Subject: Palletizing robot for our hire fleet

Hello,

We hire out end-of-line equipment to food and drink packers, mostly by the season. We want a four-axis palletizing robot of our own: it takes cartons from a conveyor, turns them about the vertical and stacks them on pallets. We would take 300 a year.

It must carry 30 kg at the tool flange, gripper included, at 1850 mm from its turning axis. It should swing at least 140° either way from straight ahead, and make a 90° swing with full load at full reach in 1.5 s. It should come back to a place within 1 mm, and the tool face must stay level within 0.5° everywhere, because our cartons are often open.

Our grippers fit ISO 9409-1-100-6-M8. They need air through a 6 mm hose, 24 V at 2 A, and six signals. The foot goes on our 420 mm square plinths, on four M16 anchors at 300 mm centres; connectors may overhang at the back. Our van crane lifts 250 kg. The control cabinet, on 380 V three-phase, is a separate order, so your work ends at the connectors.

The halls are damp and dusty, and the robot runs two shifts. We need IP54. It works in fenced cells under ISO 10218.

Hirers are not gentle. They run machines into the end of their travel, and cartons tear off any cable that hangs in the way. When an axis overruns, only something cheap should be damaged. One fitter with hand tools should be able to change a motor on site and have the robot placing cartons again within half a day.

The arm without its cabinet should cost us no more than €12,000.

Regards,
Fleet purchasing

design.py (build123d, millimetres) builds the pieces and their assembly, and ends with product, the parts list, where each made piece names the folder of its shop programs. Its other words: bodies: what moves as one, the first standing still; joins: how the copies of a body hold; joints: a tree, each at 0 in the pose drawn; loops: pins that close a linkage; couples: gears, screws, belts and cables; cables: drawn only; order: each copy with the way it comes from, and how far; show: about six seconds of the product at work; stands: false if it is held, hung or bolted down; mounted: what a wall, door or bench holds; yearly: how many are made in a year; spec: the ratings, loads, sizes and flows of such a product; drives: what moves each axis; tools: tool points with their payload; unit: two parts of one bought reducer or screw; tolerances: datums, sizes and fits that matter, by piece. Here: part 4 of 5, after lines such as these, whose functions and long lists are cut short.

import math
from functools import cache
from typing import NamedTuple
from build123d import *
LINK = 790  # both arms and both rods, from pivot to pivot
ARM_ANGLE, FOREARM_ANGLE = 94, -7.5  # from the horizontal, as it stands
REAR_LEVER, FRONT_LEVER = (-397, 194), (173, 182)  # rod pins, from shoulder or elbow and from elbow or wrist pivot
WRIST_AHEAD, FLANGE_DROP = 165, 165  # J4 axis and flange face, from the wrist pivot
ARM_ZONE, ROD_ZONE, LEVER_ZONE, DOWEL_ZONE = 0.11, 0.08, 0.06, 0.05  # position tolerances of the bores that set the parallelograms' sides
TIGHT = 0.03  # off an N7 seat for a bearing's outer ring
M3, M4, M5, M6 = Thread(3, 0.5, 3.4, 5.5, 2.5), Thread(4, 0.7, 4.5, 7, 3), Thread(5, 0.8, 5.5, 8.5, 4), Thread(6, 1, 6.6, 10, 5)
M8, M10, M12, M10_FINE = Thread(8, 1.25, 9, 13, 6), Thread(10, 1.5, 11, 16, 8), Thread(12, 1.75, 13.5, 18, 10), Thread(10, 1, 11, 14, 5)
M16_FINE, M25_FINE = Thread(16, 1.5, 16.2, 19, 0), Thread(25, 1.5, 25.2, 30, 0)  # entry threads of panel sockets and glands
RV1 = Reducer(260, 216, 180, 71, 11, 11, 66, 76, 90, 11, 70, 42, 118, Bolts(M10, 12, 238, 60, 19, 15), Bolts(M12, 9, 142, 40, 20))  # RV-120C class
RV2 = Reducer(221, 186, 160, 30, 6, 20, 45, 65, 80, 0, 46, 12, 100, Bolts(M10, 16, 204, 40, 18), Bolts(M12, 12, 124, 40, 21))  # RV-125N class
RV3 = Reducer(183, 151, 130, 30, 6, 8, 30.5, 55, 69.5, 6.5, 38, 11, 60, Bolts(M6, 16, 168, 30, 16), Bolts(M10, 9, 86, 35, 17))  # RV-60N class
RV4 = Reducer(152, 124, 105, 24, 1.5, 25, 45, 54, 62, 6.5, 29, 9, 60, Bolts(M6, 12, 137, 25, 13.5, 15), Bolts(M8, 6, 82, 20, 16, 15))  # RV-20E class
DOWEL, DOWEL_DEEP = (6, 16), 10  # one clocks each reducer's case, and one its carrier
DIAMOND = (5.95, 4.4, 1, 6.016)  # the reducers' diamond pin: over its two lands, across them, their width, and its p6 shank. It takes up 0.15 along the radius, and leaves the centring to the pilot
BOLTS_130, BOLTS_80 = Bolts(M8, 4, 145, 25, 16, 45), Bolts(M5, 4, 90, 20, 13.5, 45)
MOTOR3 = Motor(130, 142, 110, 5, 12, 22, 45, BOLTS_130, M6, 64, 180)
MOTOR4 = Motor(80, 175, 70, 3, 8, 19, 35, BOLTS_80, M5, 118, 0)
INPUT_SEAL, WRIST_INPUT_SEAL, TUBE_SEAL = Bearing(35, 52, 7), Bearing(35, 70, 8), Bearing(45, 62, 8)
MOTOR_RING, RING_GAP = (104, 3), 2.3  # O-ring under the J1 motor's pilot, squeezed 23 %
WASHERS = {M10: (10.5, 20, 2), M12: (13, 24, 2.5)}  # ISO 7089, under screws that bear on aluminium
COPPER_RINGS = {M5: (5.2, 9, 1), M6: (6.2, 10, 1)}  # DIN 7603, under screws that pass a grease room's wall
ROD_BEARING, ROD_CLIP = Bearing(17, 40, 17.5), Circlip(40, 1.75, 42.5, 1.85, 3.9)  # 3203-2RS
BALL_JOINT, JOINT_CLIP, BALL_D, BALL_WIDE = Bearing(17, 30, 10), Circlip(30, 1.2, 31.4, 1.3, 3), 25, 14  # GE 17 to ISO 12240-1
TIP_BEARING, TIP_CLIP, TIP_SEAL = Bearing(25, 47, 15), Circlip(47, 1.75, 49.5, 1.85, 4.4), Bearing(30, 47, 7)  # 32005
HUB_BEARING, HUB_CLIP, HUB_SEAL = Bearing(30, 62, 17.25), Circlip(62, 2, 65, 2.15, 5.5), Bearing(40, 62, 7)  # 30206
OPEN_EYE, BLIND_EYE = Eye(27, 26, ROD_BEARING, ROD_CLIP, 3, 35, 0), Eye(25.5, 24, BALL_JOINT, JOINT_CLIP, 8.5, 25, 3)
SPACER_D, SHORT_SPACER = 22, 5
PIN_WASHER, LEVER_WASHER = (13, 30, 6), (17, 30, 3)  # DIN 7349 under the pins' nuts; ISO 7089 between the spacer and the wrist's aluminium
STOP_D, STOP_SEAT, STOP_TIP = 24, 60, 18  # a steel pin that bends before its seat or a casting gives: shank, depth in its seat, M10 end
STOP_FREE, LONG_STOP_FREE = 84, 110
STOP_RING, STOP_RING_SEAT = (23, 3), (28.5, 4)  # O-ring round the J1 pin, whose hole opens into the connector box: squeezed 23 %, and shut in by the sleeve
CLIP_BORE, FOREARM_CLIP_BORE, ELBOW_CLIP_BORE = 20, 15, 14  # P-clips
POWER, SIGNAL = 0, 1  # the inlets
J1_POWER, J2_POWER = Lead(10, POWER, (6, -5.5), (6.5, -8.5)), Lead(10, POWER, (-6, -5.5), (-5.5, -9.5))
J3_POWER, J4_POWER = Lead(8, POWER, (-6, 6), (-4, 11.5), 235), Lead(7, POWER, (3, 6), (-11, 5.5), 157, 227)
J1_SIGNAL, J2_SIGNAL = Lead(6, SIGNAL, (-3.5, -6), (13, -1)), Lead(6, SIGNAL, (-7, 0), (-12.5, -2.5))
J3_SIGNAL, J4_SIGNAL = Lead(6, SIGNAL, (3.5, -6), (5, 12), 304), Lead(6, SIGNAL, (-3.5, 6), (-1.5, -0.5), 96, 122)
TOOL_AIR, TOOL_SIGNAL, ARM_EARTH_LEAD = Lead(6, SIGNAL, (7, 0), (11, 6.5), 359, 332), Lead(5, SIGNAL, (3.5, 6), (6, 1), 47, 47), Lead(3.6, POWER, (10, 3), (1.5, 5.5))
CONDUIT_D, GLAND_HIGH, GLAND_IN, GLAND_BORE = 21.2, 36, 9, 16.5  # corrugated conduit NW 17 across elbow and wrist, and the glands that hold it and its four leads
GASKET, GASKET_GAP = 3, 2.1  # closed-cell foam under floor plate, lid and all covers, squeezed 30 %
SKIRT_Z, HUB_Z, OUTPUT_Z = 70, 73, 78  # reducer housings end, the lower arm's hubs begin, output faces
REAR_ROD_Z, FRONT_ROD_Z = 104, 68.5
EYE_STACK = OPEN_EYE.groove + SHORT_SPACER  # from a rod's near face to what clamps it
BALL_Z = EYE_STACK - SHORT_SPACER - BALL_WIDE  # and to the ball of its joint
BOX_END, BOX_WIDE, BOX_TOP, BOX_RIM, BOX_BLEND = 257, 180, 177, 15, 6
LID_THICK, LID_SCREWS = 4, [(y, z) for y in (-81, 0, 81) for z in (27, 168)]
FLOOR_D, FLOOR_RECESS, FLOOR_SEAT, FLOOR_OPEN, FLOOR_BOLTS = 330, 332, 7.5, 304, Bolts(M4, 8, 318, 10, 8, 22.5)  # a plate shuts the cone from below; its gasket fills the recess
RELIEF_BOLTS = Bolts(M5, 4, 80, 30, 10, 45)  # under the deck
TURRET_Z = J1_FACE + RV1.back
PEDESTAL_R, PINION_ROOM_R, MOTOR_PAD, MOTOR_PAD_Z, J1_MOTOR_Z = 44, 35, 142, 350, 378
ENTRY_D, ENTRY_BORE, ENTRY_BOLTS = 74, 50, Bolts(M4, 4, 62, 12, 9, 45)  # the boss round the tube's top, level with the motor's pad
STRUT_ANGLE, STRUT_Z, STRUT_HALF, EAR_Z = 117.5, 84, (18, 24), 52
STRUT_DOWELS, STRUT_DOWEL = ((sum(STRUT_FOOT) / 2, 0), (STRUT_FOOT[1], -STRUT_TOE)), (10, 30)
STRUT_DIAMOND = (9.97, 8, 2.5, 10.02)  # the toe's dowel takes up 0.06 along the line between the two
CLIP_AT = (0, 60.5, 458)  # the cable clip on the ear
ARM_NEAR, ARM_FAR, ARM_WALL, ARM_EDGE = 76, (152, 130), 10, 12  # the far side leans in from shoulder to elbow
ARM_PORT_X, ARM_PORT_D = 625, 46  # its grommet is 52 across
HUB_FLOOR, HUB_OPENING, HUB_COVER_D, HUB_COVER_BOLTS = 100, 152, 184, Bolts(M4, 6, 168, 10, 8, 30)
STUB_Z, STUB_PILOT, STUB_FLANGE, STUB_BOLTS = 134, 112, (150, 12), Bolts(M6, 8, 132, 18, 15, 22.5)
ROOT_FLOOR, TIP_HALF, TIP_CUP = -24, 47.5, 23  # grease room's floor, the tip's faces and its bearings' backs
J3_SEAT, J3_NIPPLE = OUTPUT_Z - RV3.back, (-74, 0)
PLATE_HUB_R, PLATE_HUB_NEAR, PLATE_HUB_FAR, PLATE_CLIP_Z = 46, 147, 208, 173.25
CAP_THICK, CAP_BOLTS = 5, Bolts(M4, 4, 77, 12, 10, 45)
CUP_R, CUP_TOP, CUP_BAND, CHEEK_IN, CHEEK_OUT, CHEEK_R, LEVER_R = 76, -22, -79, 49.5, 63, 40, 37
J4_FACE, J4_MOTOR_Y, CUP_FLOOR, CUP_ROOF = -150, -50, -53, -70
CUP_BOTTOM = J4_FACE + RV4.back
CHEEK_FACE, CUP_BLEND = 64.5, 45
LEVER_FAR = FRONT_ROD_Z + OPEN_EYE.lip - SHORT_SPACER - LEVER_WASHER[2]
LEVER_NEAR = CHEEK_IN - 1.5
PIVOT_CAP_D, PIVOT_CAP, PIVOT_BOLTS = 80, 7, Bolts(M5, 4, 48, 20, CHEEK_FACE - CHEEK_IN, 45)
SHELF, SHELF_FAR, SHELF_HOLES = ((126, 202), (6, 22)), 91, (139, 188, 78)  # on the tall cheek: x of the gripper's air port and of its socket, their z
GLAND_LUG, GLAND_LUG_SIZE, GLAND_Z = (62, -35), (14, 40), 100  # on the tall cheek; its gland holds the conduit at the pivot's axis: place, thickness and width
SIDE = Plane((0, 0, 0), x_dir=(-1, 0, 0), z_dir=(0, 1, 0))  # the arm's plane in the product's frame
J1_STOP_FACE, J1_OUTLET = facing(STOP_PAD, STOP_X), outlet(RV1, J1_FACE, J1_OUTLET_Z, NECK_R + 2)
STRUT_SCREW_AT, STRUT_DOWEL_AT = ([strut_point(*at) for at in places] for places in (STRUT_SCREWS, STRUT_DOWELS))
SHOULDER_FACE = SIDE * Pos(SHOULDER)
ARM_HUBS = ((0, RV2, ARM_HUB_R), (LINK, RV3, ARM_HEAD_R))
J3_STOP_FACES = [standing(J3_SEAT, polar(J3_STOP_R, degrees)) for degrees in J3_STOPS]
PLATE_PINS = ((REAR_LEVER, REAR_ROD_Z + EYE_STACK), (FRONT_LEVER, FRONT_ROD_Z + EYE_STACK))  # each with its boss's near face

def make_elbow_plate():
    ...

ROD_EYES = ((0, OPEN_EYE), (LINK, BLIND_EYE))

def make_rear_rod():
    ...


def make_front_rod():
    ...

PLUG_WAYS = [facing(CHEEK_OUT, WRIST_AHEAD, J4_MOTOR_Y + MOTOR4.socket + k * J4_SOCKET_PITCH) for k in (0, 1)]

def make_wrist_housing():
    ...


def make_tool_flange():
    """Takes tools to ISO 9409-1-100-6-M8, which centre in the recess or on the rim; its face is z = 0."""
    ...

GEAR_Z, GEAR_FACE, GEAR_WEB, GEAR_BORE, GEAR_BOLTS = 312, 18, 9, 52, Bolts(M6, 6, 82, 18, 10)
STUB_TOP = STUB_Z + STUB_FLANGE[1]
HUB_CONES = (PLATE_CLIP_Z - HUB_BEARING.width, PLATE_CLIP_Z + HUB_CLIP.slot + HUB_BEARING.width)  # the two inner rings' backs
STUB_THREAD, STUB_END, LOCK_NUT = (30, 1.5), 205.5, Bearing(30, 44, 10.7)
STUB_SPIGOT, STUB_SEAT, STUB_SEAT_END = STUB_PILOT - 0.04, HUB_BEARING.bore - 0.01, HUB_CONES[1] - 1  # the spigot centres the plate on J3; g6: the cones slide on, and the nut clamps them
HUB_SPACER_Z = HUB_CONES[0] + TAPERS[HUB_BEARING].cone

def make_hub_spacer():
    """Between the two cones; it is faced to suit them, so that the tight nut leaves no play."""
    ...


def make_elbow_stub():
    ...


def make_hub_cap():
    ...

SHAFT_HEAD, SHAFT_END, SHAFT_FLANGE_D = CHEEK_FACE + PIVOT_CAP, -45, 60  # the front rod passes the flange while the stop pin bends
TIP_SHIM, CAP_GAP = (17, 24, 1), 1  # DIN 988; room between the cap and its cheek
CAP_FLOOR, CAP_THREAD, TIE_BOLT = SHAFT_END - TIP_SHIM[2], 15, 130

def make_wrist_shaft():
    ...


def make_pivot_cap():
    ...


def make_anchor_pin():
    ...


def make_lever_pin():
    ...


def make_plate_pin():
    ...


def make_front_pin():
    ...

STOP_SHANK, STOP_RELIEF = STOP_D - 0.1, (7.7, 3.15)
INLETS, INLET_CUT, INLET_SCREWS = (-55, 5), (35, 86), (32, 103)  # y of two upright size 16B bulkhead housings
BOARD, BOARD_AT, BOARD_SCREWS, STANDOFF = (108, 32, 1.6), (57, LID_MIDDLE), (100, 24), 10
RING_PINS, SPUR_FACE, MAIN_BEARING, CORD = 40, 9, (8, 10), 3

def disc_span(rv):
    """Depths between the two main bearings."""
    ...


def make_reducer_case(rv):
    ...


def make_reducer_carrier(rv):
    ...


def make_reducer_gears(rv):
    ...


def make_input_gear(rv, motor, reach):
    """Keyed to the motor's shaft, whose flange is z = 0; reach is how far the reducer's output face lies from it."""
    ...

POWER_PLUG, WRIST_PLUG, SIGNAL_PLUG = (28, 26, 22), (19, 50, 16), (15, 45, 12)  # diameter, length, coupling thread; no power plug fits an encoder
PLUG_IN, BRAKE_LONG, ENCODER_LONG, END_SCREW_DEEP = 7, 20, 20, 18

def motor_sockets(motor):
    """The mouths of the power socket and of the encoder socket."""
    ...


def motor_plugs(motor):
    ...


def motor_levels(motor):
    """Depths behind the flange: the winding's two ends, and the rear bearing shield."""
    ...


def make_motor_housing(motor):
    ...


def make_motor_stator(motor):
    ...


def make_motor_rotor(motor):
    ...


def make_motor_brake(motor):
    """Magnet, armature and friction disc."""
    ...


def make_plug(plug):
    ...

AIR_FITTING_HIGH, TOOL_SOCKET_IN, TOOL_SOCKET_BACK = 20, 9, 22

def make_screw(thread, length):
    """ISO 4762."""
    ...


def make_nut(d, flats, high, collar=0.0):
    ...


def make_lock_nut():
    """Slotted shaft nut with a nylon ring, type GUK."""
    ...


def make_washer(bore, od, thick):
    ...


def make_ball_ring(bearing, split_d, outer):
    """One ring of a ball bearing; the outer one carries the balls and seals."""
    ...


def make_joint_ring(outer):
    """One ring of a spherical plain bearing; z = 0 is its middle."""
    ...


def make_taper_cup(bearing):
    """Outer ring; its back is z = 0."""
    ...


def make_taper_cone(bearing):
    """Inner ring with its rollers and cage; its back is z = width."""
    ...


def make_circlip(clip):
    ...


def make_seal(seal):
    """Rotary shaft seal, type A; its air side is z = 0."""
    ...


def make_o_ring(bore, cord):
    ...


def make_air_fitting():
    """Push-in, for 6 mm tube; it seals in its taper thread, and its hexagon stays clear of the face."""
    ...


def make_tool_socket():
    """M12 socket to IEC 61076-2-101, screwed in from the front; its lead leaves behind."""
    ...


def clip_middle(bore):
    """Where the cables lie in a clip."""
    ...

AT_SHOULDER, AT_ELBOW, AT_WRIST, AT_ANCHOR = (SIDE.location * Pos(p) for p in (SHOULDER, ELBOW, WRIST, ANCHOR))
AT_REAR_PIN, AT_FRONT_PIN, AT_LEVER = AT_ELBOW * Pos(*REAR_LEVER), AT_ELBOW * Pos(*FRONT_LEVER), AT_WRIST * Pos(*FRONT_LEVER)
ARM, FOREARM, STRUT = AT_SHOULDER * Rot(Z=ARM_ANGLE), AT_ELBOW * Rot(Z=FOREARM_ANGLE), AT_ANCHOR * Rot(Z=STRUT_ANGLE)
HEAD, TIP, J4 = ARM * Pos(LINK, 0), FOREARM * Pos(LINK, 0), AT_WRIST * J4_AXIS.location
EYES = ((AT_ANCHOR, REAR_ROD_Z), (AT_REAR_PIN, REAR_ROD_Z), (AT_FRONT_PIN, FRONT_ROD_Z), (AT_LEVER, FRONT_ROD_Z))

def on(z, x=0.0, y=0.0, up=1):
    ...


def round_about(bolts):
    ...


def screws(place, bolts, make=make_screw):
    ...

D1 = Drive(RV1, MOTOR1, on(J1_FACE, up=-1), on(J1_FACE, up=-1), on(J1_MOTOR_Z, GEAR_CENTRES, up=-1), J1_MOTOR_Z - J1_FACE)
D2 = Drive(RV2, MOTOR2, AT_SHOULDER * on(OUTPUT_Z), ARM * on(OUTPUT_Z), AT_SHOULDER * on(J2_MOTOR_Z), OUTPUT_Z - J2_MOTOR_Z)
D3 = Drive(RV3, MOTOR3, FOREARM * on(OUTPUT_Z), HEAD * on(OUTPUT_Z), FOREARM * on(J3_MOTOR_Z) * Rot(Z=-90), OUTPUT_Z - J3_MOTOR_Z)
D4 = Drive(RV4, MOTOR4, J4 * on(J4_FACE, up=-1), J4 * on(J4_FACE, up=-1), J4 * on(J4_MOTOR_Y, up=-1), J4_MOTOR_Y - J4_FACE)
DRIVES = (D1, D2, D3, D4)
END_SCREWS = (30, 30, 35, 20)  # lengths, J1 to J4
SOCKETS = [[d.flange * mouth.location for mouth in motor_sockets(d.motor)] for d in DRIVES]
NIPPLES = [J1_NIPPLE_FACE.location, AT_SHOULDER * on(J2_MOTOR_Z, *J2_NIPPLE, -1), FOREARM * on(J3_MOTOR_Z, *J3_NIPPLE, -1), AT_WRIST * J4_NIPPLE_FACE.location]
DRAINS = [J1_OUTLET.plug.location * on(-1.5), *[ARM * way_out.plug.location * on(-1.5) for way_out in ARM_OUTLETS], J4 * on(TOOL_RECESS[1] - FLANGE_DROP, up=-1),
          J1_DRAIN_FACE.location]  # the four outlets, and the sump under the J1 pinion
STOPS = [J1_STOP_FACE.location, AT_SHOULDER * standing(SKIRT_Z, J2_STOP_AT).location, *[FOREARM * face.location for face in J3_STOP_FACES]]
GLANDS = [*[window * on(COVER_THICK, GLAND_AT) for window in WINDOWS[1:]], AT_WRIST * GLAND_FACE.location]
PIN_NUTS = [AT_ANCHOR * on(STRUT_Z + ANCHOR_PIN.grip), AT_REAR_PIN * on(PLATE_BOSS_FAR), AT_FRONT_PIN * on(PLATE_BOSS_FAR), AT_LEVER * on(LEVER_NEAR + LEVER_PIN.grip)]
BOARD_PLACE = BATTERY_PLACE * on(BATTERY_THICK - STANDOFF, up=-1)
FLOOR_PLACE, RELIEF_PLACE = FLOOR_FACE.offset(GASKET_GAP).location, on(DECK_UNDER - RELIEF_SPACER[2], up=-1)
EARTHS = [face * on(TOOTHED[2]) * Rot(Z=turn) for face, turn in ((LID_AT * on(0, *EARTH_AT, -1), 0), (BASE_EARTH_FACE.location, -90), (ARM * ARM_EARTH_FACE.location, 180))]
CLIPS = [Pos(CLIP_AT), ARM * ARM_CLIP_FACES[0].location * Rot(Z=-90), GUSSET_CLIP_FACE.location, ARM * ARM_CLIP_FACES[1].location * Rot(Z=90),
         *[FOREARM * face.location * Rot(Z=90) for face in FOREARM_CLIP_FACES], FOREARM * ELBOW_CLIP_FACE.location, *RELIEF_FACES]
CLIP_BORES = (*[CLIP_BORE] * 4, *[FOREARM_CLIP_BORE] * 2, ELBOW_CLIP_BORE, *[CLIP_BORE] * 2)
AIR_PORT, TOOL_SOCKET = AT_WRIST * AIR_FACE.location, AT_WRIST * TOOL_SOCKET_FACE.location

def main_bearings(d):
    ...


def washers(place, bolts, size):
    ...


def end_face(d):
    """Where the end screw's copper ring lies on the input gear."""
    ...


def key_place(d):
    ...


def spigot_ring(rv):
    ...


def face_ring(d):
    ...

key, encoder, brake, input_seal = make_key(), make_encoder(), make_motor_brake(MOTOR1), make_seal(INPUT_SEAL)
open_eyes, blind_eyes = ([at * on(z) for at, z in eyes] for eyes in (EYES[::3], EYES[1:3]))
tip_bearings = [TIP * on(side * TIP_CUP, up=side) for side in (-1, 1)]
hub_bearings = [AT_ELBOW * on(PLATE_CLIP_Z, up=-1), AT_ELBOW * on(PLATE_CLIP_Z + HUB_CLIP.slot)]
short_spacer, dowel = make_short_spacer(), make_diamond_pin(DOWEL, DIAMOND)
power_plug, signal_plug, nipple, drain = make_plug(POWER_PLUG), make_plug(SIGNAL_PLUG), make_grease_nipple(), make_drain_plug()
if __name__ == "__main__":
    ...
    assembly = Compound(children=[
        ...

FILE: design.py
        *washers(HEAD * on(HUB_FLOOR), RV3.out_bolts, WASHERS[M10]),  # J3 output washer
        *screws(HEAD * on(HUB_FLOOR + WASHERS[M10][2]), RV3.out_bolts),  # J3 output screw
        FOREARM * on(ROOT_FLOOR - INPUT_SEAL.width) * input_seal,  # Input seal-2
        D3.flange * make_motor_housing(MOTOR3),  # J3 motor housing-1
        D3.flange * make_motor_stator(MOTOR3),  # J3 stator-1
        D3.flange * make_motor_rotor(MOTOR3),  # J3 rotor-1
        D3.flange * on(-motor_levels(MOTOR3)[2]) * brake,  # J3 brake-1
        D3.flange * on(-motor_levels(MOTOR3)[2] - 8) * encoder,  # J3 encoder-1

        HEAD * make_elbow_stub(),  # Elbow stub-1
        *screws(HEAD * on(STUB_TOP - M6.d - 0.5), STUB_BOLTS),  # Stub screw
        AT_ELBOW * make_elbow_plate(),  # Elbow plate-1
        AT_ELBOW * on(PLATE_CLIP_Z) * make_circlip(HUB_CLIP),  # Hub circlip-1
        *[at * make_taper_cup(HUB_BEARING) for at in hub_bearings],  # Hub bearing cup
        *[at * make_taper_cone(HUB_BEARING) for at in hub_bearings],  # Hub bearing cone
        AT_ELBOW * on(PLATE_HUB_NEAR) * make_seal(HUB_SEAL),  # Hub seal-1
        HEAD * on(HUB_CONES[1]) * make_lock_nut(),  # Lock nut-1
        HEAD * on(HUB_SPACER_Z) * make_hub_spacer(),  # Hub spacer-1
        AT_ELBOW * on(PLATE_HUB_FAR) * make_hub_cap(),  # Hub cap-1
        *screws(AT_ELBOW * on(PLATE_HUB_FAR + CAP_THICK), CAP_BOLTS),  # Cap screw

        AT_ANCHOR * on(REAR_ROD_Z) * Rot(Z=ARM_ANGLE) * make_rear_rod(),  # Rear rod-1
        AT_LEVER * on(FRONT_ROD_Z) * Rot(Z=FOREARM_ANGLE + 180) * make_front_rod(),  # Front rod-1
        AT_ANCHOR * on(STRUT_Z) * make_anchor_pin(),  # Anchor pin-1
        AT_REAR_PIN * on(REAR_ROD_Z + BALL_Z) * make_plate_pin(),  # Plate pin-1
        AT_FRONT_PIN * on(FRONT_ROD_Z + BALL_Z) * make_front_pin(),  # Front pin-1
        AT_LEVER * on(LEVER_NEAR) * make_lever_pin(),  # Lever pin-1
        AT_LEVER * on(LEVER_FAR) * make_washer(*LEVER_WASHER),  # Lever washer-1
        *[at * on(OPEN_EYE.lip) * make_ball_ring(ROD_BEARING, 23.3, False) for at in open_eyes],  # Rod bearing inner ring
        *[at * on(OPEN_EYE.lip) * make_ball_ring(ROD_BEARING, 23.3, True) for at in open_eyes],  # Rod bearing outer ring
        *[at * on(OPEN_EYE.groove) * make_circlip(ROD_CLIP) for at in open_eyes],  # Rod circlip
        *[at * on(BALL_Z + BALL_WIDE / 2) * make_joint_ring(False) for at in blind_eyes],  # Spherical bearing inner ring
        *[at * on(BALL_Z + BALL_WIDE / 2) * make_joint_ring(True) for at in blind_eyes],  # Spherical bearing outer ring
        *[at * on(BLIND_EYE.groove) * make_circlip(JOINT_CLIP) for at in blind_eyes],  # Blind eye circlip
        *[at * on(z + EYE_STACK - SHORT_SPACER) * short_spacer for at, z in EYES],  # Short spacer
        *[at * on(OPEN_EYE.lip - SHORT_SPACER) * short_spacer for at in open_eyes],  # Short spacer
        *[at * make_washer(*PIN_WASHER) for at in PIN_NUTS],  # Pin washer
        *[at * on(PIN_WASHER[2]) * make_nut(M12.d, 18, 10.8, 3.6) for at in PIN_NUTS],  # Pin nut

        AT_WRIST * make_wrist_housing(),  # Wrist housing-1
        *[at * on(-TIP_CLIP.thick) * make_circlip(TIP_CLIP) for at in tip_bearings],  # Tip circlip
        *[at * make_taper_cup(TIP_BEARING) for at in tip_bearings],  # Tip bearing cup
        *[at * make_taper_cone(TIP_BEARING) for at in tip_bearings],  # Tip bearing cone
        *[TIP * on(side * TIP_HALF, up=-side) * make_seal(TIP_SEAL) for side in (-1, 1)],  # Tip seal
        AT_WRIST * make_wrist_shaft(),  # Wrist shaft-1
        AT_WRIST * on(CAP_FLOOR) * make_washer(*TIP_SHIM),  # Tip shim-1
        AT_WRIST * make_pivot_cap(),  # Pivot cap-1
        AT_WRIST * on(SHAFT_HEAD) * make_screw(M10, TIE_BOLT),  # Tie bolt-1
        *screws(AT_WRIST * on(SHAFT_HEAD), PIVOT_BOLTS),  # Shaft screw
        D4.case * make_reducer_case(RV4),  # J4 reducer case-1
        *main_bearings(D4),  # J4 main bearing
        D4.carrier * make_reducer_carrier(RV4),  # J4 reducer carrier-1
        D4.carrier * make_reducer_gears(RV4),  # J4 reducer gears-1
        D4.flange * make_input_gear(RV4, MOTOR4, D4.reach),  # J4 input gear-1
        end_face(D4) * make_washer(*COPPER_RINGS[M5]),  # Small copper ring-1
        end_face(D4) * on(COPPER_RINGS[M5][2]) * make_screw(M5, END_SCREWS[3]),  # J4 end screw-1
        D4.case * on(-RV4.back - 4) * make_o_ring(*spigot_ring(RV4)),  # J4 O ring-1
        face_ring(D4),  # J4 face ring-1
        *screws(D4.case * on(-RV4.front - RV4.sunk), RV4.case_bolts),  # J4 case screw
        J4 * on(CUP_ROOF + WRIST_INPUT_SEAL.width, up=-1) * make_seal(WRIST_INPUT_SEAL),  # Wrist input seal-1
        D4.flange * make_motor_housing(MOTOR4),  # J4 motor housing-1
        D4.flange * make_motor_stator(MOTOR4),  # J4 stator-1
        D4.flange * make_motor_rotor(MOTOR4),  # J4 rotor-1
        D4.flange * on(-motor_levels(MOTOR4)[2]) * make_motor_brake(MOTOR4),  # J4 brake-1
        D4.flange * on(-motor_levels(MOTOR4)[2] - 8) * encoder,  # J4 encoder-1
        *screws(J4 * on(J4_MOTOR_Y + MOTOR4.flange), BOLTS_80),  # Wrist motor screw
        AIR_PORT * make_air_fitting(),  # Air fitting-1
        TOOL_SOCKET * make_tool_socket(),  # Tool socket-1
        J4 * on(-FLANGE_DROP) * make_tool_flange(),  # Tool flange-1
        *screws(J4 * on(M8.d + 0.5 - FLANGE_DROP, up=-1), RV4.out_bolts),  # J4 output screw

        *[pair[0] * power_plug for pair in SOCKETS[:3]],  # Power plug
        SOCKETS[3][0] * make_plug(WRIST_PLUG),  # Wrist power plug-1
        *[pair[1] * signal_plug for pair in SOCKETS],  # Encoder plug
        *[at * nipple for at in NIPPLES],  # Grease nipple
        *[at * drain for at in DRAINS],  # Drain plug
    ])


# ---------------------------------------------------------------- the product
GREEN, BLACK = "#62b02e paint", "#1c1c1e paint"
J1_REDUCER = "hollow cycloidal reducer RV-120C class, 36.75:1, 1176 N m, tilting moment 3920 N m"
DIAMOND_PIN = "diamond locating pin (relieved dowel pin) {} p6 x {}, head {} over its lands, hardened steel"
RATIOS = (36.75, 145.6, 161, 57)
INPUT_GEAR_GRAMS, BRAKE_GRAMS = (800, 200, 220, 170), (700, 700, 700, 200)

ELBOW_OPEN = 180 - ARM_ANGLE + FOREARM_ANGLE  # between the arms, as it stands
UP, DOWN, NEAR, FAR, REAR, AHEAD = [0, 0, 1], [0, 0, -1], [0, -1, 0], [0, 1, 0], [1, 0, 0], [-1, 0, 0]


def xyz(place, x=0.0, y=0.0, z=0.0):
    return [round(v, 3) for v in (place * Pos(x, y, z)).position]


def way(place, x=0.0, y=0.0, z=1.0):
    return [round(v, 5) for v in (place * Pos(x, y, z)).position - place.position]


def many(name, last, first=1):
    return [f"{name}-{k}" for k in range(first, last + 1)]


def made(name, material, finish, **more):
    return {name: {"folder": name.lower().replace(" ", "_"), "material": material, "finish": finish, **more}}


def unit(bought, material, finish, grams, **more):
    return {"bought": bought, "material": material, "finish": finish, "grams": grams, **more}


def cap_screw(thread, length):
    return {"bought": f"ISO4762 M{thread.d}x{length}", "finish": "blackened steel"}


def female(thread, place, deep):
    return {"male": False, "d": thread.d, "pitch": thread.pitch, "from": xyz(place), "to": xyz(place, z=-deep)}


def male(d, pitch, z0, z1):
    return {"male": True, "d": d, "pitch": pitch, "from": [0, 0, z0], "to": [0, 0, z1]}


STOP_THREAD = [male(M10.d, M10.pitch, -STOP_SEAT - STOP_RELIEF[1], -STOP_SEAT - STOP_TIP)]


def stop_threads(*faces):
    return [female(M10, face.location * on(-STOP_SEAT), STOP_TIP + 3) for face in faces]


def p_clip(bore, grams):
    return unit(f"rubber-lined P-clip DIN 3016, {bore} x 12, for M5", "zinc steel", "zinc steel", grams)


def seal(size, grams):
    return unit(f"rotary shaft seal {size.bore} x {size.od} x {size.width}, type A, nbr", "rubber NBR", "black rubber", grams)


def copper_ring(thread, grams):
    return unit(f"flat sealing ring DIN 7603 {thread.d} x {COPPER_RINGS[thread][1]} x 1, copper, for M{thread.d}", "copper", "copper", grams)


def circlip(clip, grams):
    return unit(f"bore circlip DIN 472 {clip.bore} x {clip.thick}, groove {clip.groove} x {clip.slot}", "spring steel", "blackened spring steel", grams, flexible=True)


def drive_pieces(n, d, reducer, reducer_grams, motor, motor_grams):
    """The bought parts of one axis; each unit's catalogue mass is shared among its parts."""
    rv, j = d.rv, f"J{n}"
    sockets = [{"male": False, "d": plug[2], "pitch": 1, "from": xyz(mouth.location), "to": xyz(mouth.location, z=-PLUG_IN)} for mouth, plug in zip(motor_sockets(d.motor), motor_plugs(d.motor))]
    sleeve_threads = {"threads": [female(M6, at, GEAR_BOLTS.deep) for at in round_about(GEAR_BOLTS)]} if n == 1 else {}
    return {
        f"{j} reducer case": unit(reducer, "steel", GREEN if rv.sunk else "blackened steel", round(0.38 * reducer_grams)),
        f"{j} main bearing": unit(reducer, "bearing steel 100Cr6", "ground steel", round(0.025 * reducer_grams)),
        f"{j} reducer carrier": unit(reducer, "steel", "dark grey steel", round(0.32 * reducer_grams),
                                     threads=[female(rv.out_bolts.thread, at, min(rv.out_bolts.deep, disc_span(rv)[0] - 1)) for at in round_about(rv.out_bolts)]),
        f"{j} reducer gears": unit(reducer, "bearing steel 100Cr6", "ground steel", round(0.23 * reducer_grams)),
        f"{j} input gear": unit(reducer, "case-hardening steel 16MnCr5", "ground steel", INPUT_GEAR_GRAMS[n - 1], **sleeve_threads),
        f"{j} O ring": {"bought": "ORING {}x{}".format(*spigot_ring(rv))},
        f"{j} face ring": {"bought": f"ORING {rv.face_ring}x{CORD}"},
        f"{j} case screw": cap_screw(rv.case_bolts.thread, rv.case_bolts.length),
        f"{j} output screw": cap_screw(rv.out_bolts.thread, rv.out_bolts.length),
        f"{j} end screw": cap_screw(d.motor.end_screw, END_SCREWS[n - 1]),
        f"{j} motor housing": unit(motor, "aluminium", BLACK, round(0.31 * motor_grams), threads=sockets),
        f"{j} stator": unit(motor, "electrical steel and copper", "copper", round(0.37 * motor_grams)),
        f"{j} rotor": unit(motor, "steel", "ground steel", round(0.24 * motor_grams), threads=[female(d.motor.end_screw, on(d.motor.shaft), END_SCREW_DEEP)]),
        f"{j} brake": unit(motor, "steel", "zinc steel", BRAKE_GRAMS[n - 1]),
        f"{j} encoder": unit(motor, "plastic", "#1f6b3a plastic", round(0.01 * motor_grams)),
    }


def stator_side(n):
    return [*[f"J{n} {part}-1" for part in ("motor housing", "stator", "brake", "encoder", "reducer case", "O ring")], f"Case dowel-{n}", *many(f"J{n} main bearing", 2),
            *many(f"J{n} case screw", DRIVES[n - 1].rv.case_bolts.count)]


def output_side(n):
    return [f"J{n} reducer carrier-1", f"J{n} reducer gears-1", f"J{n} face ring-1", f"Output dowel-{n}", f"Drain plug-{n}", *many(f"J{n} output screw", DRIVES[n - 1].rv.out_bolts.count)]


def fittings(n):
    return [f"Grease nipple-{n}", f"Encoder plug-{n}", f"Power plug-{n}" if n < 4 else "Wrist power plug-1"]


def stop(k):
    return [f"Stop pin-{k}", f"Stop sleeve-{k}"] if k < 4 else ["Long stop pin-1", "Long stop sleeve-1"]


def clip(k):
    return [(*many("Cable clip", 4), *many("Forearm clip", 2), "Elbow clip-1", *many("Cable clip", 6, 5))[k - 1], f"Clip screw-{k}"]


def on_shaft(n):
    """What the end screw holds on a motor's shaft, in order."""
    return (["J1 pinion-1", "End plate-1"], ["J2 input gear-1", "Large copper ring-1"], ["J3 input gear-1", "Large copper ring-2"], ["J4 input gear-1", "Small copper ring-1"])[n - 1]


def rotor_side(n):
    return [f"J{n} rotor-1", f"Key-{n}", f"J{n} end screw-1", *on_shaft(n)]


def in_eye(eye):
    """Outer ring, inner ring and circlip. Eyes 1 and 2 are the rear rod's, 3 and 4 the front rod's; 2 and 3 are blind."""
    bearing, clip = ("Spherical bearing", "Blind eye circlip") if eye in (2, 3) else ("Rod bearing", "Rod circlip")
    return [f"{name}-{(eye + 1) // 2}" for name in (f"{bearing} outer ring", f"{bearing} inner ring", clip)]


def pin_side(eye):
    return [in_eye(eye)[1], f"Short spacer-{eye}", f"Pin washer-{eye}", f"Pin nut-{eye}"]


def rod_side(eye):
    return in_eye(eye)[::2]


def put(copies, direction=None, travel=60):
    copies = [copies] if isinstance(copies, str) else list(copies)
    return {"put": copies, "from": direction, "travel": travel} if direction else {"put": copies}


def reducer_unit(n):
    return [f"J{n} reducer case-1", *many(f"J{n} main bearing", 2), f"J{n} reducer carrier-1", f"J{n} reducer gears-1"]


def motor_group(n):
    """A motor with its key, gear and end screw, built on the bench."""
    d = DRIVES[n - 1]
    shaft = way(d.flange)
    return {"group": f"J{n} motor", "steps": [put([f"J{n} {part}-1" for part in ("motor housing", "stator", "rotor", "brake", "encoder")]), put(f"Key-{n}", way(key_place(d)), 20),
                                             *[put(gear, shaft, 70) for gear in on_shaft(n)], put(f"J{n} end screw-1", shaft)]}


def reducer_group(n):
    """A reducer with its two O-rings."""
    out = DRIVES[n - 1].case
    return {"group": f"J{n} reducer", "steps": [put(reducer_unit(n)), put(f"J{n} O ring-1", way(out, z=-1)), put(f"J{n} face ring-1", way(out), 20)]}


def fitting_steps(n):
    nipple, *plugs = fittings(n)
    return [put(nipple, way(NIPPLES[n - 1]), 15), *[put(plug, way(socket), 25) for plug, socket in zip(plugs, SOCKETS[n - 1][::-1])]]


def drain_step(k):
    return put(f"Drain plug-{k}", way(DRAINS[k - 1]), 20)


def stop_steps(k):
    pin, sleeve = stop(k)
    return [{"group": f"stop {k}", "steps": [put(pin), put(sleeve, way(STOPS[k - 1], z=-1), 200)]}, put(f"@stop {k}", way(STOPS[k - 1]), 90)]


def clip_steps(k, travel=30):
    return [put(copy, way(CLIPS[k - 1]), travel) for copy in clip(k)]


def swung(step, place, angle):
    """It is brought in turned about that place, and swung home."""
    return {**step, "turn": {"at": xyz(place), "axis": FAR, "angle": angle}}


def eye_steps(eye):
    *rings, circlip = in_eye(eye)
    return [put(rings, FAR, 110), put(circlip, FAR, 90)]


def split_cover(name, halves, grommet, place):
    """The slit grommet goes round the cables, and the halves close on it."""
    across = way(place, 0, 1, 0)
    return [{"group": name, "steps": [put(halves[0]), put(grommet, across, 40), put(halves[1], across, 40)]}, put(f"@{name}", way(place), 30)]


def cover_steps(k):
    """A cover with its gland, built on the bench."""
    out = GLANDS[k - 1]
    return [{"group": f"cover {k}", "steps": [put(f"Cable cover-{k}"), put(f"Conduit gland-{k}", way(out), 20), put(f"Gland nut-{k}", way(out, z=-1), 20)]}, put(f"@cover {k}", way(out), 30)]


def with_gland(k):
    return [f"Cable cover-{k}", f"Conduit gland-{k}", f"Gland nut-{k}"]


def nut_steps(eye):
    return [put(f"Pin washer-{eye}", FAR), put(f"Pin nut-{eye}", FAR)]


def earth_steps(k):
    fastener = f"Earth screw-{k - 1}" if k > 1 else "Earth nut-1"
    return [put(copy, way(EARTHS[k - 1]), 90) for copy in (f"Earth washer-{k}", f"Earth terminal-{k}", fastener)]


def hinge(name, parent, child, place, axis, **more):
    return {"name": name, "type": "hinge", "on": parent, "moves": child, "at": xyz(place), "axis": axis, **more}


# ---------------------------------------------------------------- tolerances
def located(zone, seat, *bores, clock=None):
    """Bores, each as diameter and a point on its axis. They are placed from the seat and the first bore, and clocked by a face or else by the second bore."""
    walls = [xyz(Pos(at), x=d / 2) for d, at in bores]
    first, *others = [{"at": xyz(Pos(at)), "d": d, "size": "H7"} for d, at in bores]
    return {"datums": [list(seat), walls[0], list(clock or walls[1])], "features": [first, *[{**bore, "position": zone} for bore in others]]}


# Nothing levels the flange at assembly: each link's pivot bores are measured from one another
ROD_PIVOTS = located(ROD_ZONE, (OPEN_EYE.r - 3, 0, OPEN_EYE.wide), *[(eye.seat, (x, 0, eye.lip + 5)) for x, eye in ROD_EYES])
TOLERANCES = {
    "Turret": located(DOWEL_ZONE, xyz(SHOULDER_FACE, RV2.case_d / 2, 0, OUTPUT_Z - RV2.back), (RV2.pilot_d, xyz(SHOULDER_FACE, z=OUTPUT_Z - RV2.back - 5)),
                      *[(STRUT_DOWEL[0], xyz(SIDE.location, at.X, at.Y, STRUT_Z - 5)) for at in STRUT_DOWEL_AT], clock=(0, RV1.case_d / 2 - 3, TURRET_Z)),
    "Strut": located(DOWEL_ZONE, (ROD_BEARING.bore, 0, STRUT_Z), (ROD_BEARING.bore, (0, 0, STRUT_Z + 5)), *[(STRUT_DOWEL[0], (-along, across, STRUT_Z + 5)) for along, across in STRUT_DOWELS]),
    "Lower arm": located(ARM_ZONE, (RV2.out_d / 2 - 3, 0, OUTPUT_Z), *[(rv.out_d, (x, 0, OUTPUT_Z - 2)) for x, rv, r in ARM_HUBS], (STUB_PILOT, (LINK, 0, STUB_Z - 5))),
    "Forearm": located(ARM_ZONE, (0, RV3.pilot_d / 2 + 3, J3_SEAT), (RV3.pilot_d, (0, 0, J3_SEAT - 5)), (TIP_BEARING.od - TIGHT, (LINK, 0, TIP_CUP + 5))),
    "Elbow stub": {"features": [{"at": [0, 0, STUB_Z - 3], "d": STUB_SPIGOT, "size": "h7"}]},
    "Elbow plate": located(LEVER_ZONE, (PLATE_HUB_R - 5, 0, PLATE_HUB_FAR), (HUB_BEARING.od - TIGHT, (0, 0, PLATE_HUB_FAR - 5)), *[(ROD_BEARING.bore, (*at, near + 5)) for at, near in PLATE_PINS]),
    "Rear rod": ROD_PIVOTS,
    "Front rod": ROD_PIVOTS,
    "Wrist housing": located(LEVER_ZONE, (CHEEK_R - 5, 0, CHEEK_FACE), (TIP_SEAL.bore, (0, 0, CHEEK_FACE - 5)), (ROD_BEARING.bore, (*FRONT_LEVER, LEVER_FAR - 5)),
                             clock=(WRIST_AHEAD, CUP_BOTTOM, CUP_R - 3)),
}


# ---------------------------------------------------------------- cables
# The harness, with its loop at the shoulder and its conduits at elbow and wrist
BOARD_SOCKETS = [(x, y) for x in (28, 39) for y in (-7, 7)]  # one for each encoder
INLET_BACK, INLET_Z = BOX_END + GASKET_GAP + LID_THICK - 16, 82  # where the inlets take their leads
EAR, HUB, GUSSET, WINDOW_LOW, FOREARM_IN, FOREARM_OUT, ROOT, BASE_FAR, BASE_NEAR = range(9)  # the clips
# The middle of each conduit from gland to gland, as body, place, heading and frame. Left free, 620 mm at the elbow and 380 at the wrist bend to no less than 75 mm in any pose
ELBOW_CONDUIT = (("lower arm", (0, 0, GLAND_HIGH), UP, GLANDS[0]), ("lower arm", (-133, 40, 309), (0.95, -0.15, 0.25), HEAD), ("forearm", (56, 11, 266), (0.5, 0.6, -0.6), FOREARM),
                 ("forearm", (0, 0, GLAND_HIGH), DOWN, GLANDS[1]))
WRIST_CONDUIT = (("forearm", (0, 0, GLAND_HIGH), UP, GLANDS[2]), ("forearm", (-194, 8, 188), (0.9, 0.05, 0.45), TIP), ("wrist", (-19, 13, 125), (0.5, -0.4, -0.75), AT_WRIST),
                 ("wrist", (0, 0, GLAND_HIGH), DOWN, GLANDS[3]))


def via(body, at, heading, place=Location()):
    return [body, xyz(place, *at), way(place, *Vector(heading).normalized())]


def plugged(body, socket, plug):
    return via(body, (0, 0, plug[1]), DOWN, socket)


def clipped(body, k, lane, sense=1):
    """Through a clip, along its Y or against it."""
    middle = clip_middle(CLIP_BORES[k]) + (sense * lane.X, 0, lane.Y)
    return [via(body, middle + (0, sense * y, 0), (0, sense, 0), CLIPS[k]) for y in (-6, 6)]


def through_base(lead, lane, side):
    """From an inlet, in a service loop round one side of the cone that lets the lid come out 150 mm, to a clip on the relief plate; then down, and up through the J1 tube.
    The lead twists from that clip to the entry seal: 160 degrees in 0.48 m or more."""
    (dy, dz), (x, y), u, v = lead.slot, lead.in_tube, lane.X, lane.Y
    return [via("base", (INLET_BACK, INLETS[lead.inlet] + dy, INLET_Z + dz), AHEAD), via("base", (140, side * 12 - u, 62 - v + 4 * side), (-1, 0.3 * side, -0.2)),
            via("base", (62 - side * u, side * 92 - u, 24 - v), (-0.6, side, 0)), via("base", (-22, side * 112 - u, 62 - v), (-0.7, -0.1 * side, 1)),
            via("base", (-76 + v, side * 66 - u, 145 + side * u), (-0.5, -side, 0)), *clipped("base", BASE_FAR if side > 0 else BASE_NEAR, lane, side),
            via("base", (-42, side * 33 - u, 18 + v), REAR), via("base", (x + 22, y, 74), UP), via("base", (x, y, RELIEF_PLACE.position.Z - 6), UP),
            via("turret", (x, y, J1_MOTOR_Z + 4), UP)]


def on_turret(lead, lane):
    x, y = lead.in_tube
    return [*through_base(lead, Vector(lane), -1), via("turret", (x - 19, y + 12, 435), (-0.6, -0.2, 1)), *clipped("turret", GUSSET, Vector(lane))]


def into_lower_arm(lead, lane):
    """Through the clip on the ear, in a free loop to the J2 axis, and through the hub's grommet and the clip behind it."""
    x, y, z = Vector(CLIP_AT) + clip_middle(CLIP_BORE) + (lane.X, 0, lane.Y)
    return [*through_base(lead, lane.rotate(Axis.Z, -90), 1), *clipped("turret", EAR, lane), via("turret", (x, 160, z + 8), FAR), via("turret", (-110, 245 + lane.X, z + 40), (-1, 0, 0.3)),
            via("lower arm", (lane.Y - 6, -lane.X, ARM_FAR[0] + 6), DOWN, ARM), *clipped("lower arm", HUB, lane)]


def up_lower_arm(lead):
    lane = lead.lane(CLIP_BORE, lead.in_arm)
    return [*into_lower_arm(lead, lane), via("lower arm", (110, -lane.X, 118 + lane.Y), (1, 0, -0.1), ARM), *clipped("lower arm", WINDOW_LOW, lane, -1)]


def to_elbow(lead, side):
    """Out of the round port, and in a free loop to the clip under the forearm's root."""
    u = 5 * side
    return [*up_lower_arm(lead), via("lower arm", (ARM_PORT_X - 38, u, 106), REAR, ARM), via("lower arm", (ARM_PORT_X, u, ARM_NEAR - 6), DOWN, ARM),
            via("forearm", (3, -205 - u, 11 - u), (-1, -0.3, -0.4), FOREARM), via("forearm", (-56 - u, -161, 18 - u), (0.1, 1, 0.3), FOREARM),
            *clipped("forearm", ROOT, lead.lane(ELBOW_CLIP_BORE, 90 + 90 * side))]


def in_conduit(course, lane=Vector()):
    """Along a conduit; the lane is carried from point to point without twist."""
    points, side = [], Vector(way(course[0][3], 1, 0, 0))
    for body, at, heading, place in course:
        _, middle, along = via(body, at, heading, place)
        side = (side - Vector(along) * side.dot(Vector(along))).normalized()
        points.append([body, xyz(Pos(Vector(middle) + side * lane.X + Vector(along).cross(side) * lane.Y)), along])
    return points


def to_wrist(lead):
    """Out of the lower arm's back, in a conduit to the forearm, through that between two clips, and in a second conduit to the wrist's lug."""
    lane = lead.lane(FOREARM_CLIP_BORE, lead.in_forearm)
    u, v = -lane.X, lane.Y
    return [*up_lower_arm(lead), via("lower arm", (-v, u, 0), UP, GLANDS[0]), *in_conduit(ELBOW_CONDUIT, Vector(-v, u)), via("forearm", (-v, -u, 0), DOWN, GLANDS[1]),
            *clipped("forearm", FOREARM_IN, lane, -1), *clipped("forearm", FOREARM_OUT, lane, -1), via("forearm", (-v, u, 0), UP, GLANDS[2]), *in_conduit(WRIST_CONDUIT, Vector(-v, u)),
            via("wrist", (u, -v, -GLAND_LUG_SIZE[0]), DOWN, GLANDS[3])]


def to_wrist_motor(lead, k):
    y = PLUG_WAYS[k].origin.Y
    return [*to_wrist(lead), via("wrist", (115 - 8 * k, -39, 116 + 8 * k), (0.7, 0.7, 0.5), AT_WRIST), via("wrist", (150, y - 42, 140), (0.4, 1, 0), AT_WRIST),
            plugged("wrist", SOCKETS[3][k], motor_plugs(MOTOR4)[k])]


def to_shelf(lead, x, high):
    """Past the shelf, and back onto it from above."""
    return [*to_wrist(lead), via("wrist", (x - 26, -30, 108), (0.7, 1, 0.3), AT_WRIST), via("wrist", (x - 1, high, 132), (0.1, 1, 0), AT_WRIST), via("wrist", (x, high + 25, 105), DOWN, AT_WRIST)]


def cable(d, *through, finish="black rubber"):
    return {"d": d, "finish": finish, "through": list(through)}


def earth_lead(body, k, *through):
    return cable(ARM_EARTH_LEAD.d, *through, via(body, (0, -18, 2.5), FAR, EARTHS[k - 1]), finish="yellow plastic")


CABLES = [
    cable(J1_POWER.d, *on_turret(J1_POWER, (0, -5)), via("turret", (0, -130, 478), (0.7, -1, 0.4)), via("turret", (85, -178, 514), (1, 0, 0.1)), plugged("turret", SOCKETS[0][0], POWER_PLUG)),
    cable(J2_POWER.d, *on_turret(J2_POWER, (0, 5)), via("turret", (-60, -115, 550), (-0.3, -0.3, 1)), via("turret", (-152, -146, 700), (-1, -0.4, 0)), plugged("turret", SOCKETS[1][0], POWER_PLUG)),
    cable(J3_POWER.d, *to_elbow(J3_POWER, 1), via("forearm", (50, -115, -100), (1, 0, -0.2), FOREARM), via("forearm", (165, -45, -112), FAR, FOREARM), plugged("forearm", SOCKETS[2][0], POWER_PLUG)),
    cable(J4_POWER.d, *to_wrist_motor(J4_POWER, POWER)),
    cable(J1_SIGNAL.d, *on_turret(J1_SIGNAL, (-6.7, 0)), via("turret", (-10, -85, 510), (0.3, 0, 1)), via("turret", (15, 0, 560), (0.1, 1, 0)), via("turret", (90, 165, 533), REAR),
          plugged("turret", SOCKETS[0][1], SIGNAL_PLUG)),
    cable(J2_SIGNAL.d, *on_turret(J2_SIGNAL, (6.7, 0)), via("turret", (-36, -145, 515), (0, -1, 0.4)), plugged("turret", SOCKETS[1][1], SIGNAL_PLUG)),
    cable(J3_SIGNAL.d, *to_elbow(J3_SIGNAL, -1), via("forearm", (-75, -100, -95), (-1, 0.3, -0.4), FOREARM), via("forearm", (-158, -40, -116), FAR, FOREARM), plugged("forearm", SOCKETS[2][1], SIGNAL_PLUG)),
    cable(J4_SIGNAL.d, *to_wrist_motor(J4_SIGNAL, SIGNAL)),
    cable(TOOL_AIR.d, *to_shelf(TOOL_AIR, SHELF_HOLES[0], 43), via("wrist", (0, 0, AIR_FITTING_HIGH), DOWN, AIR_PORT), finish="blue plastic"),
    cable(TOOL_SIGNAL.d, *to_shelf(TOOL_SIGNAL, SHELF_HOLES[1], 36), via("wrist", (0, 0, -TOOL_SOCKET_BACK), UP, TOOL_SOCKET)),
    cable(CONDUIT_D, *in_conduit(ELBOW_CONDUIT), finish="black plastic"),
    cable(CONDUIT_D, *in_conduit(WRIST_CONDUIT), finish="black plastic"),
    *[cable(2.5, via("base", (x, y, BOARD[2] + 7), UP, BOARD_PLACE), via("base", (208, BOARD_AT[0] - 10 + k, 96 + 3 * k), DOWN), via("base", (212, 32, 72 + 3 * k), NEAR),
            via("base", (214, INLETS[SIGNAL] + 10 - 3 * k, 102), UP), via("base", (INLET_BACK, INLETS[SIGNAL] + 4, 126 + 3 * k), REAR), finish="red plastic") for k, (x, y) in enumerate(BOARD_SOCKETS)],
    earth_lead("base", 1, via("base", (INLET_BACK, INLETS[POWER], 108), AHEAD), via("base", (INLET_BACK - 20, -40, 112), FAR), via("base", (INLET_BACK - 2, -25, 108), (1, 0, -0.5))),
    # the base's earth lead hangs in a loop, so that it is the last to come taut
    earth_lead("base", 2, via("base", (INLET_BACK, INLETS[POWER] - 6, 132), AHEAD), via("base", (150, -62, 116), (-1, 0, -0.3)), via("base", (122, -68, 80), DOWN),
               via("base", (165, -74, 48), REAR), via("base", (205, -76, 100), UP), via("base", (198, -75, 138), UP)),
    earth_lead("lower arm", 3, *into_lower_arm(ARM_EARTH_LEAD, Vector()), via("lower arm", (66, 27, 122), FAR, ARM), via("lower arm", (40, 52, 120), AHEAD, ARM),
               via("lower arm", (-14, 42, 118), (-1, -0.4, -0.2), ARM)),
]

product = {
    "name": "Four-axis palletizing robot, 30 kg, 1850 mm",
    "yearly": 300,
    "pieces": {
        **made("Base", "cast iron", GREEN, threads=stop_threads(J1_STOP_FACE)),
        **made("Turret", "ductile iron", GREEN, threads=stop_threads(Plane(STOPS[1]))),
        **made("Strut", "ductile iron", GREEN),
        # The three A356 castings go out to a heat treater before they are machined, and come back in temper T6; the shop has no furnace step for that alloy
        **made("Lower arm", "aluminium A356", GREEN),
        **made("Forearm", "aluminium A356", GREEN, threads=stop_threads(*J3_STOP_FACES)),
        **made("Elbow plate", "ductile iron", GREEN),
        **made("Rear rod", "ductile iron", GREEN),
        **made("Front rod", "ductile iron", GREEN),
        **made("Wrist housing", "aluminium A356", GREEN),
        **made("Tool flange", "steel C45", "blackened steel"),
        **made("J1 pinion", "case-hardening steel 16MnCr5", "ground steel"),
        **made("Centre gear", "case-hardening steel 16MnCr5", "ground steel"),
        **made("End plate", "steel C45", "blackened steel"),
        **made("Cable tube", "steel C45", "bright steel"),
        **made("Elbow stub", "alloy steel 42CrMo4", "blackened steel", threads=[male(*STUB_THREAD, STUB_SEAT_END, STUB_END)]),
        **made("Hub cap", "aluminium 6061-T6", GREEN),
        **made("Wrist shaft", "alloy steel 42CrMo4", GREEN),
        **made("Pivot cap", "alloy steel 42CrMo4", GREEN),
        **made("Anchor pin", "alloy steel 42CrMo4", GREEN),
        **made("Lever pin", "alloy steel 42CrMo4", GREEN),
        **made("Plate pin", "alloy steel 42CrMo4", "blackened steel"),
        **made("Front pin", "alloy steel 42CrMo4", "blackened steel"),
        **made("Stop pin", "structural steel S355", GREEN, threads=STOP_THREAD),
        **made("Long stop pin", "structural steel S355", GREEN, threads=STOP_THREAD),
        **made("Short spacer", "steel C45", "blackened steel"),
        **made("Hub spacer", "steel C45", "blackened steel"),
        **made("Box lid", "mild steel S235", GREEN),
        **made("Battery cover", "aluminium 5052-H32", GREEN),
        **made("Relief plate", "aluminium 5052-H32", "aluminium"),
        **made("Floor plate", "aluminium 5052-H32", "aluminium"),
        **made("Entry ring", "aluminium 5052-H32", GREEN),
        **made("Entry seal", "rubber NBR", "black rubber"),
        **made("Floor gasket", "foam", "black rubber"),
        **made("Lid gasket", "foam", "black rubber"),
        **made("Battery gasket", "foam", "black rubber"),
        **made("Window gasket", "foam", "black rubber"),
        **made("Hub gasket", "foam", "black rubber"),
        **made("Hub cover", "aluminium 5052-H32", GREEN),
        **made("Blind cover", "aluminium 5052-H32", GREEN),
        **made("Cable cover", "aluminium 5052-H32", GREEN),
        **made("Battery board", "FR4", "green"),
        **drive_pieces(1, D1, J1_REDUCER, 19500, "AC servo motor 130 frame, 380 V 2.6 kW 10 N m 2500 rpm, oil seal, 24 V brake, absolute encoder, thermal protector", 12000),
        **drive_pieces(2, D2, "cycloidal reducer RV-125N class, 145.6:1, 1225 N m", 13900, "AC servo motor 130 frame, 380 V 2.6 kW 10 N m 2500 rpm, 24 V brake holding 15 N m, absolute encoder, thermal protector", 11300),
        **drive_pieces(3, D3, "cycloidal reducer RV-60N class, 161:1, 600 N m", 8900, "AC servo motor 130 frame, 380 V 1.5 kW 4.6 N m 3000 rpm, 24 V brake, absolute encoder, thermal protector", 6500),
        **drive_pieces(4, D4, "cycloidal reducer RV-20E class, 57:1, 167 N m", 4700, "AC servo motor 80 frame, 380 V 750 W 2.39 N m 3000 rpm, 24 V brake, absolute encoder, thermal protector", 3300),
        "Key": unit("parallel key DIN6885 A 6 x 6 x 25, steel C45", "steel C45", "bright steel", 6.7),
        "Motor screw": cap_screw(M8, BOLTS_130.length),
        "Wrist motor screw": cap_screw(M5, BOLTS_80.length),
        "Gear screw": cap_screw(M6, GEAR_BOLTS.length),
        "Stub screw": cap_screw(M6, STUB_BOLTS.length),
        "Cap screw": cap_screw(M4, CAP_BOLTS.length),
        "Shaft screw": cap_screw(M5, PIVOT_BOLTS.length),
        "Strut screw": cap_screw(M12, 35),
        "Tie bolt": cap_screw(M10, TIE_BOLT),
        "Inlet screw": cap_screw(M4, 8),
        "Lid screw": {"bought": "ISO7380 M5x12"},
        "Cover screw": {"bought": "ISO7380 M4x10"},
        "Battery screw": {"bought": "ISO7380 M4x10"},
        "Floor screw": {"bought": f"ISO7380 M4x{FLOOR_BOLTS.length}"},
        "Entry screw": cap_screw(M4, ENTRY_BOLTS.length),
        "Relief screw": cap_screw(M5, RELIEF_BOLTS.length),
        "Clinch nut": {"bought": "CLINCH M5"},
        "Board screw": {"bought": "ISO7380 M3x6"},
        "Strut dowel": {"bought": "ISO2338 {}x{}".format(*STRUT_DOWEL)},
        "Toe dowel": unit(DIAMOND_PIN.format(*STRUT_DOWEL, STRUT_DIAMOND[0]), "steel", "ground steel", 15),
        "Case dowel": unit(DIAMOND_PIN.format(*DOWEL, DIAMOND[0]), "steel", "ground steel", 2.8),
        "Output dowel": unit(DIAMOND_PIN.format(*DOWEL, DIAMOND[0]), "steel", "ground steel", 2.8),
        "Pin washer": unit("thick washer DIN 7349 13 x 30 x 6, 200 HV, for M12", "steel", "zinc steel", 27),
        "Lever washer": unit("washer ISO 7089 17 x 30 x 3, hardened 300 HV", "steel", "zinc steel", 11),
        "J2 output washer": {"bought": "ISO7089 M12"},
        "J3 output washer": {"bought": "ISO7089 M10"},
        "Large copper ring": copper_ring(M6, 0.4),
        "Small copper ring": copper_ring(M5, 0.4),
        "Tip shim": unit("shim ring 17 x 24 x 1, steel, DIN 988", "steel strip, cold rolled", "steel", 1.8),
        "Pin nut": {"bought": "ISO7040 M12"},
        "Standoff": {"bought": f"STANDOFF M3x{STANDOFF}"},
        "Earth stud": {"bought": "STUD M5x15"},
        "Earth nut": {"bought": "ISO4032 M5"},
        "Earth screw": {"bought": "ISO4762 M5x10", "finish": "zinc steel"},
        "Earth washer": unit("serrated lock washer DIN 6798 A 5.3 x 10 x 0.6", "spring steel", "zinc steel", 0.3),
        "Earth terminal": unit("ring terminal M5 for 2.5 mm2, crimped", "copper", "tin", 1.5),
        "Motor O ring": {"bought": "ORING {}x{}".format(*MOTOR_RING)},
        "Stop O ring": {"bought": "ORING {}x{}".format(*STOP_RING)},
        "Lock nut": unit("slotted shaft nut with nylon ring GUK M30 x 1.5, 44 x 10.7", "steel", "zinc steel", 55, threads=[{**male(*STUB_THREAD, 0, LOCK_NUT.width), "male": False}]),
        "Rod bearing inner ring": unit("double-row angular contact ball bearing 3203-2RS, 17 x 40 x 17.5, C0 8.8 kN", "bearing steel 100Cr6", "ground steel", 27),
        "Rod bearing outer ring": unit("double-row angular contact ball bearing 3203-2RS, 17 x 40 x 17.5, C0 8.8 kN", "bearing steel 100Cr6", "ground steel", 69),
        "Spherical bearing inner ring": unit("spherical plain bearing GE 17 UK-2RS, 17 x 30 x 14, maintenance-free, C0 56 kN", "bearing steel 100Cr6", "ground steel", 20),

        "Spherical bearing outer ring": unit("spherical plain bearing GE 17 UK-2RS, 17 x 30 x 14, maintenance-free, C0 56 kN", "bearing steel 100Cr6", "ground steel", 18),
        "Gear bearing inner ring": unit("thin section bearing 60 x 78 x 10, radial, clearance C3, 11.4 kN", "bearing steel", "ground steel", 43),
        "Gear bearing outer ring": unit("thin section bearing 60 x 78 x 10, radial, clearance C3, 11.4 kN", "bearing steel", "ground steel", 49),
        "J1 input bearing inner ring": unit(J1_REDUCER, "bearing steel", "ground steel", 43),
        "J1 input bearing outer ring": unit(J1_REDUCER, "bearing steel", "ground steel", 49),
        "Wave washer": unit("wave spring washer for a 78 mm bearing bore, 77.5 x 68 x 0.8, three waves, free height 5, 150 N at 2", "spring steel", "bright steel", 6.8),
        "Hub bearing cup": unit("taper roller bearing 30206, 30 x 62 x 17.25", "bearing steel 100Cr6", "ground steel", 76),
        "Hub bearing cone": unit("taper roller bearing 30206, 30 x 62 x 17.25", "bearing steel 100Cr6", "ground steel", 154),
        "Tip bearing cup": unit("taper roller bearing 32005, 25 x 47 x 15", "bearing steel 100Cr6", "ground steel", 36),
        "Tip bearing cone": unit("taper roller bearing 32005, 25 x 47 x 15", "bearing steel 100Cr6", "ground steel", 74),
        "Rod circlip": circlip(ROD_CLIP, 4.7),
        "Blind eye circlip": circlip(JOINT_CLIP, 2),
        "Tip circlip": circlip(TIP_CLIP, 6.5),
        "Hub circlip": circlip(HUB_CLIP, 12),
        "Input seal": seal(INPUT_SEAL, 18),
        "Wrist input seal": seal(WRIST_INPUT_SEAL, 40),
        "Tube seal": seal(TUBE_SEAL, 24),
        "Hub seal": seal(HUB_SEAL, 26),
        "Tip seal": seal(TIP_SEAL, 16),
        "Hub grommet": unit("slit rubber grommet for a 40 mm hole, 40 x 32, 2 mm panel", "rubber", "black rubber", 7, flexible=True),
        "Port grommet": unit("rubber grommet for a 46 mm hole, 46 x 36, 10 mm panel", "rubber", "black rubber", 12, flexible=True),
        "Conduit gland": unit("conduit gland M25 x 1.5 for corrugated conduit NW 17, with seal and four-hole strain relief insert, nylon", "pa6", "black plastic", 24,
                              threads=[male(M25_FINE.d, M25_FINE.pitch, 0, -GLAND_IN)]),
        "Gland nut": unit("cable gland locknut M25 x 1.5, nylon", "pa6", "black plastic", 2, threads=[{**male(M25_FINE.d, M25_FINE.pitch, 0, 5), "male": False}]),
        "Relief spacer": unit("aluminium round spacer M5 x 20, plain, outside 10", "aluminium", "aluminium", 3),
        "Cable clip": p_clip(CLIP_BORE, 11),
        "Forearm clip": p_clip(FOREARM_CLIP_BORE, 9),
        "Elbow clip": p_clip(ELBOW_CLIP_BORE, 9),
        "Tube bush": unit("end bush for a 38 mm tube bore, 33 mm inside, rounded mouth, nylon", "pa6", "black plastic", 7),
        "Air fitting": unit("push-in pneumatic fitting M10 x 1 taper, 6 mm tube, straight, 10 bar", "brass", "nickel", 14, threads=[male(10, 1, 0, -6)]),
        "Tool socket": unit("M12 panel socket, 8 poles, A-coded, 30 V 2 A, front mounting M16 x 1.5", "brass", "nickel", 20, threads=[male(M16_FINE.d, M16_FINE.pitch, 0, -TOOL_SOCKET_IN)]),
        "Blanking screw": unit("headless blanking screw M10 x 10, hexagon socket 5, nylon", "pa6", "#62b02e plastic", 0.7, threads=[male(M10.d, M10.pitch, 0, -10)]),
        "Clip screw": cap_screw(M5, 10),
        "Stop buffer": unit("polyurethane stop buffer 25 x 20 with M6 stud, 90 Shore A", "TPU on steel", "#62b02e plastic", 16, threads=[male(6, 1, 0, -7)]),
        "Stop sleeve": unit(f"polyurethane tube 24 x 32, 90 Shore A, cut to {STOP_FREE}", "TPU", "#62b02e plastic", 36),
        "Long stop sleeve": unit(f"polyurethane tube 24 x 32, 90 Shore A, cut to {LONG_STOP_FREE}", "TPU", "#62b02e plastic", 47),
        "Grease nipple": unit("straight grease fitting M10 x 1", "zinc steel", "zinc steel", 6.1, threads=[male(10, 1, -5.5, 0)]),
        "Drain plug": unit("taper screw plug DIN906 M10x1, steel, hexagon socket 5", "mild steel S235", "blackened steel", 3.9, threads=[male(10, 1, 0, -8)]),
        "Power plug": unit("keyed servo power plug, 6 poles, 630 V 28 A", "zinc", BLACK, 70, threads=[male(POWER_PLUG[2], 1, 0, 1 - PLUG_IN)]),
        "Wrist power plug": unit("keyed servo power plug M16, 6 poles, 630 V 8 A", "zinc", BLACK, 30, threads=[male(WRIST_PLUG[2], 1, 0, 1 - PLUG_IN)]),
        "Encoder plug": unit("keyed encoder plug M12, 8 poles, shielded, 30 V 2 A", "zinc", BLACK, 18, threads=[male(SIGNAL_PLUG[2], 1, 0, 1 - PLUG_IN)]),
        "Power inlet": unit("heavy-duty connector size 16B, bulkhead housing with flange gasket, IP65, 32 poles and earth, 500 V 16 A", "aluminium", "grey paint", 260),
        "Signal inlet": unit("heavy-duty connector size 16B, bulkhead housing with flange gasket, IP65, modular, 48 poles and shield, one 6 mm air contact, coded, 50 V 5 A", "aluminium", "grey paint", 240),
    },
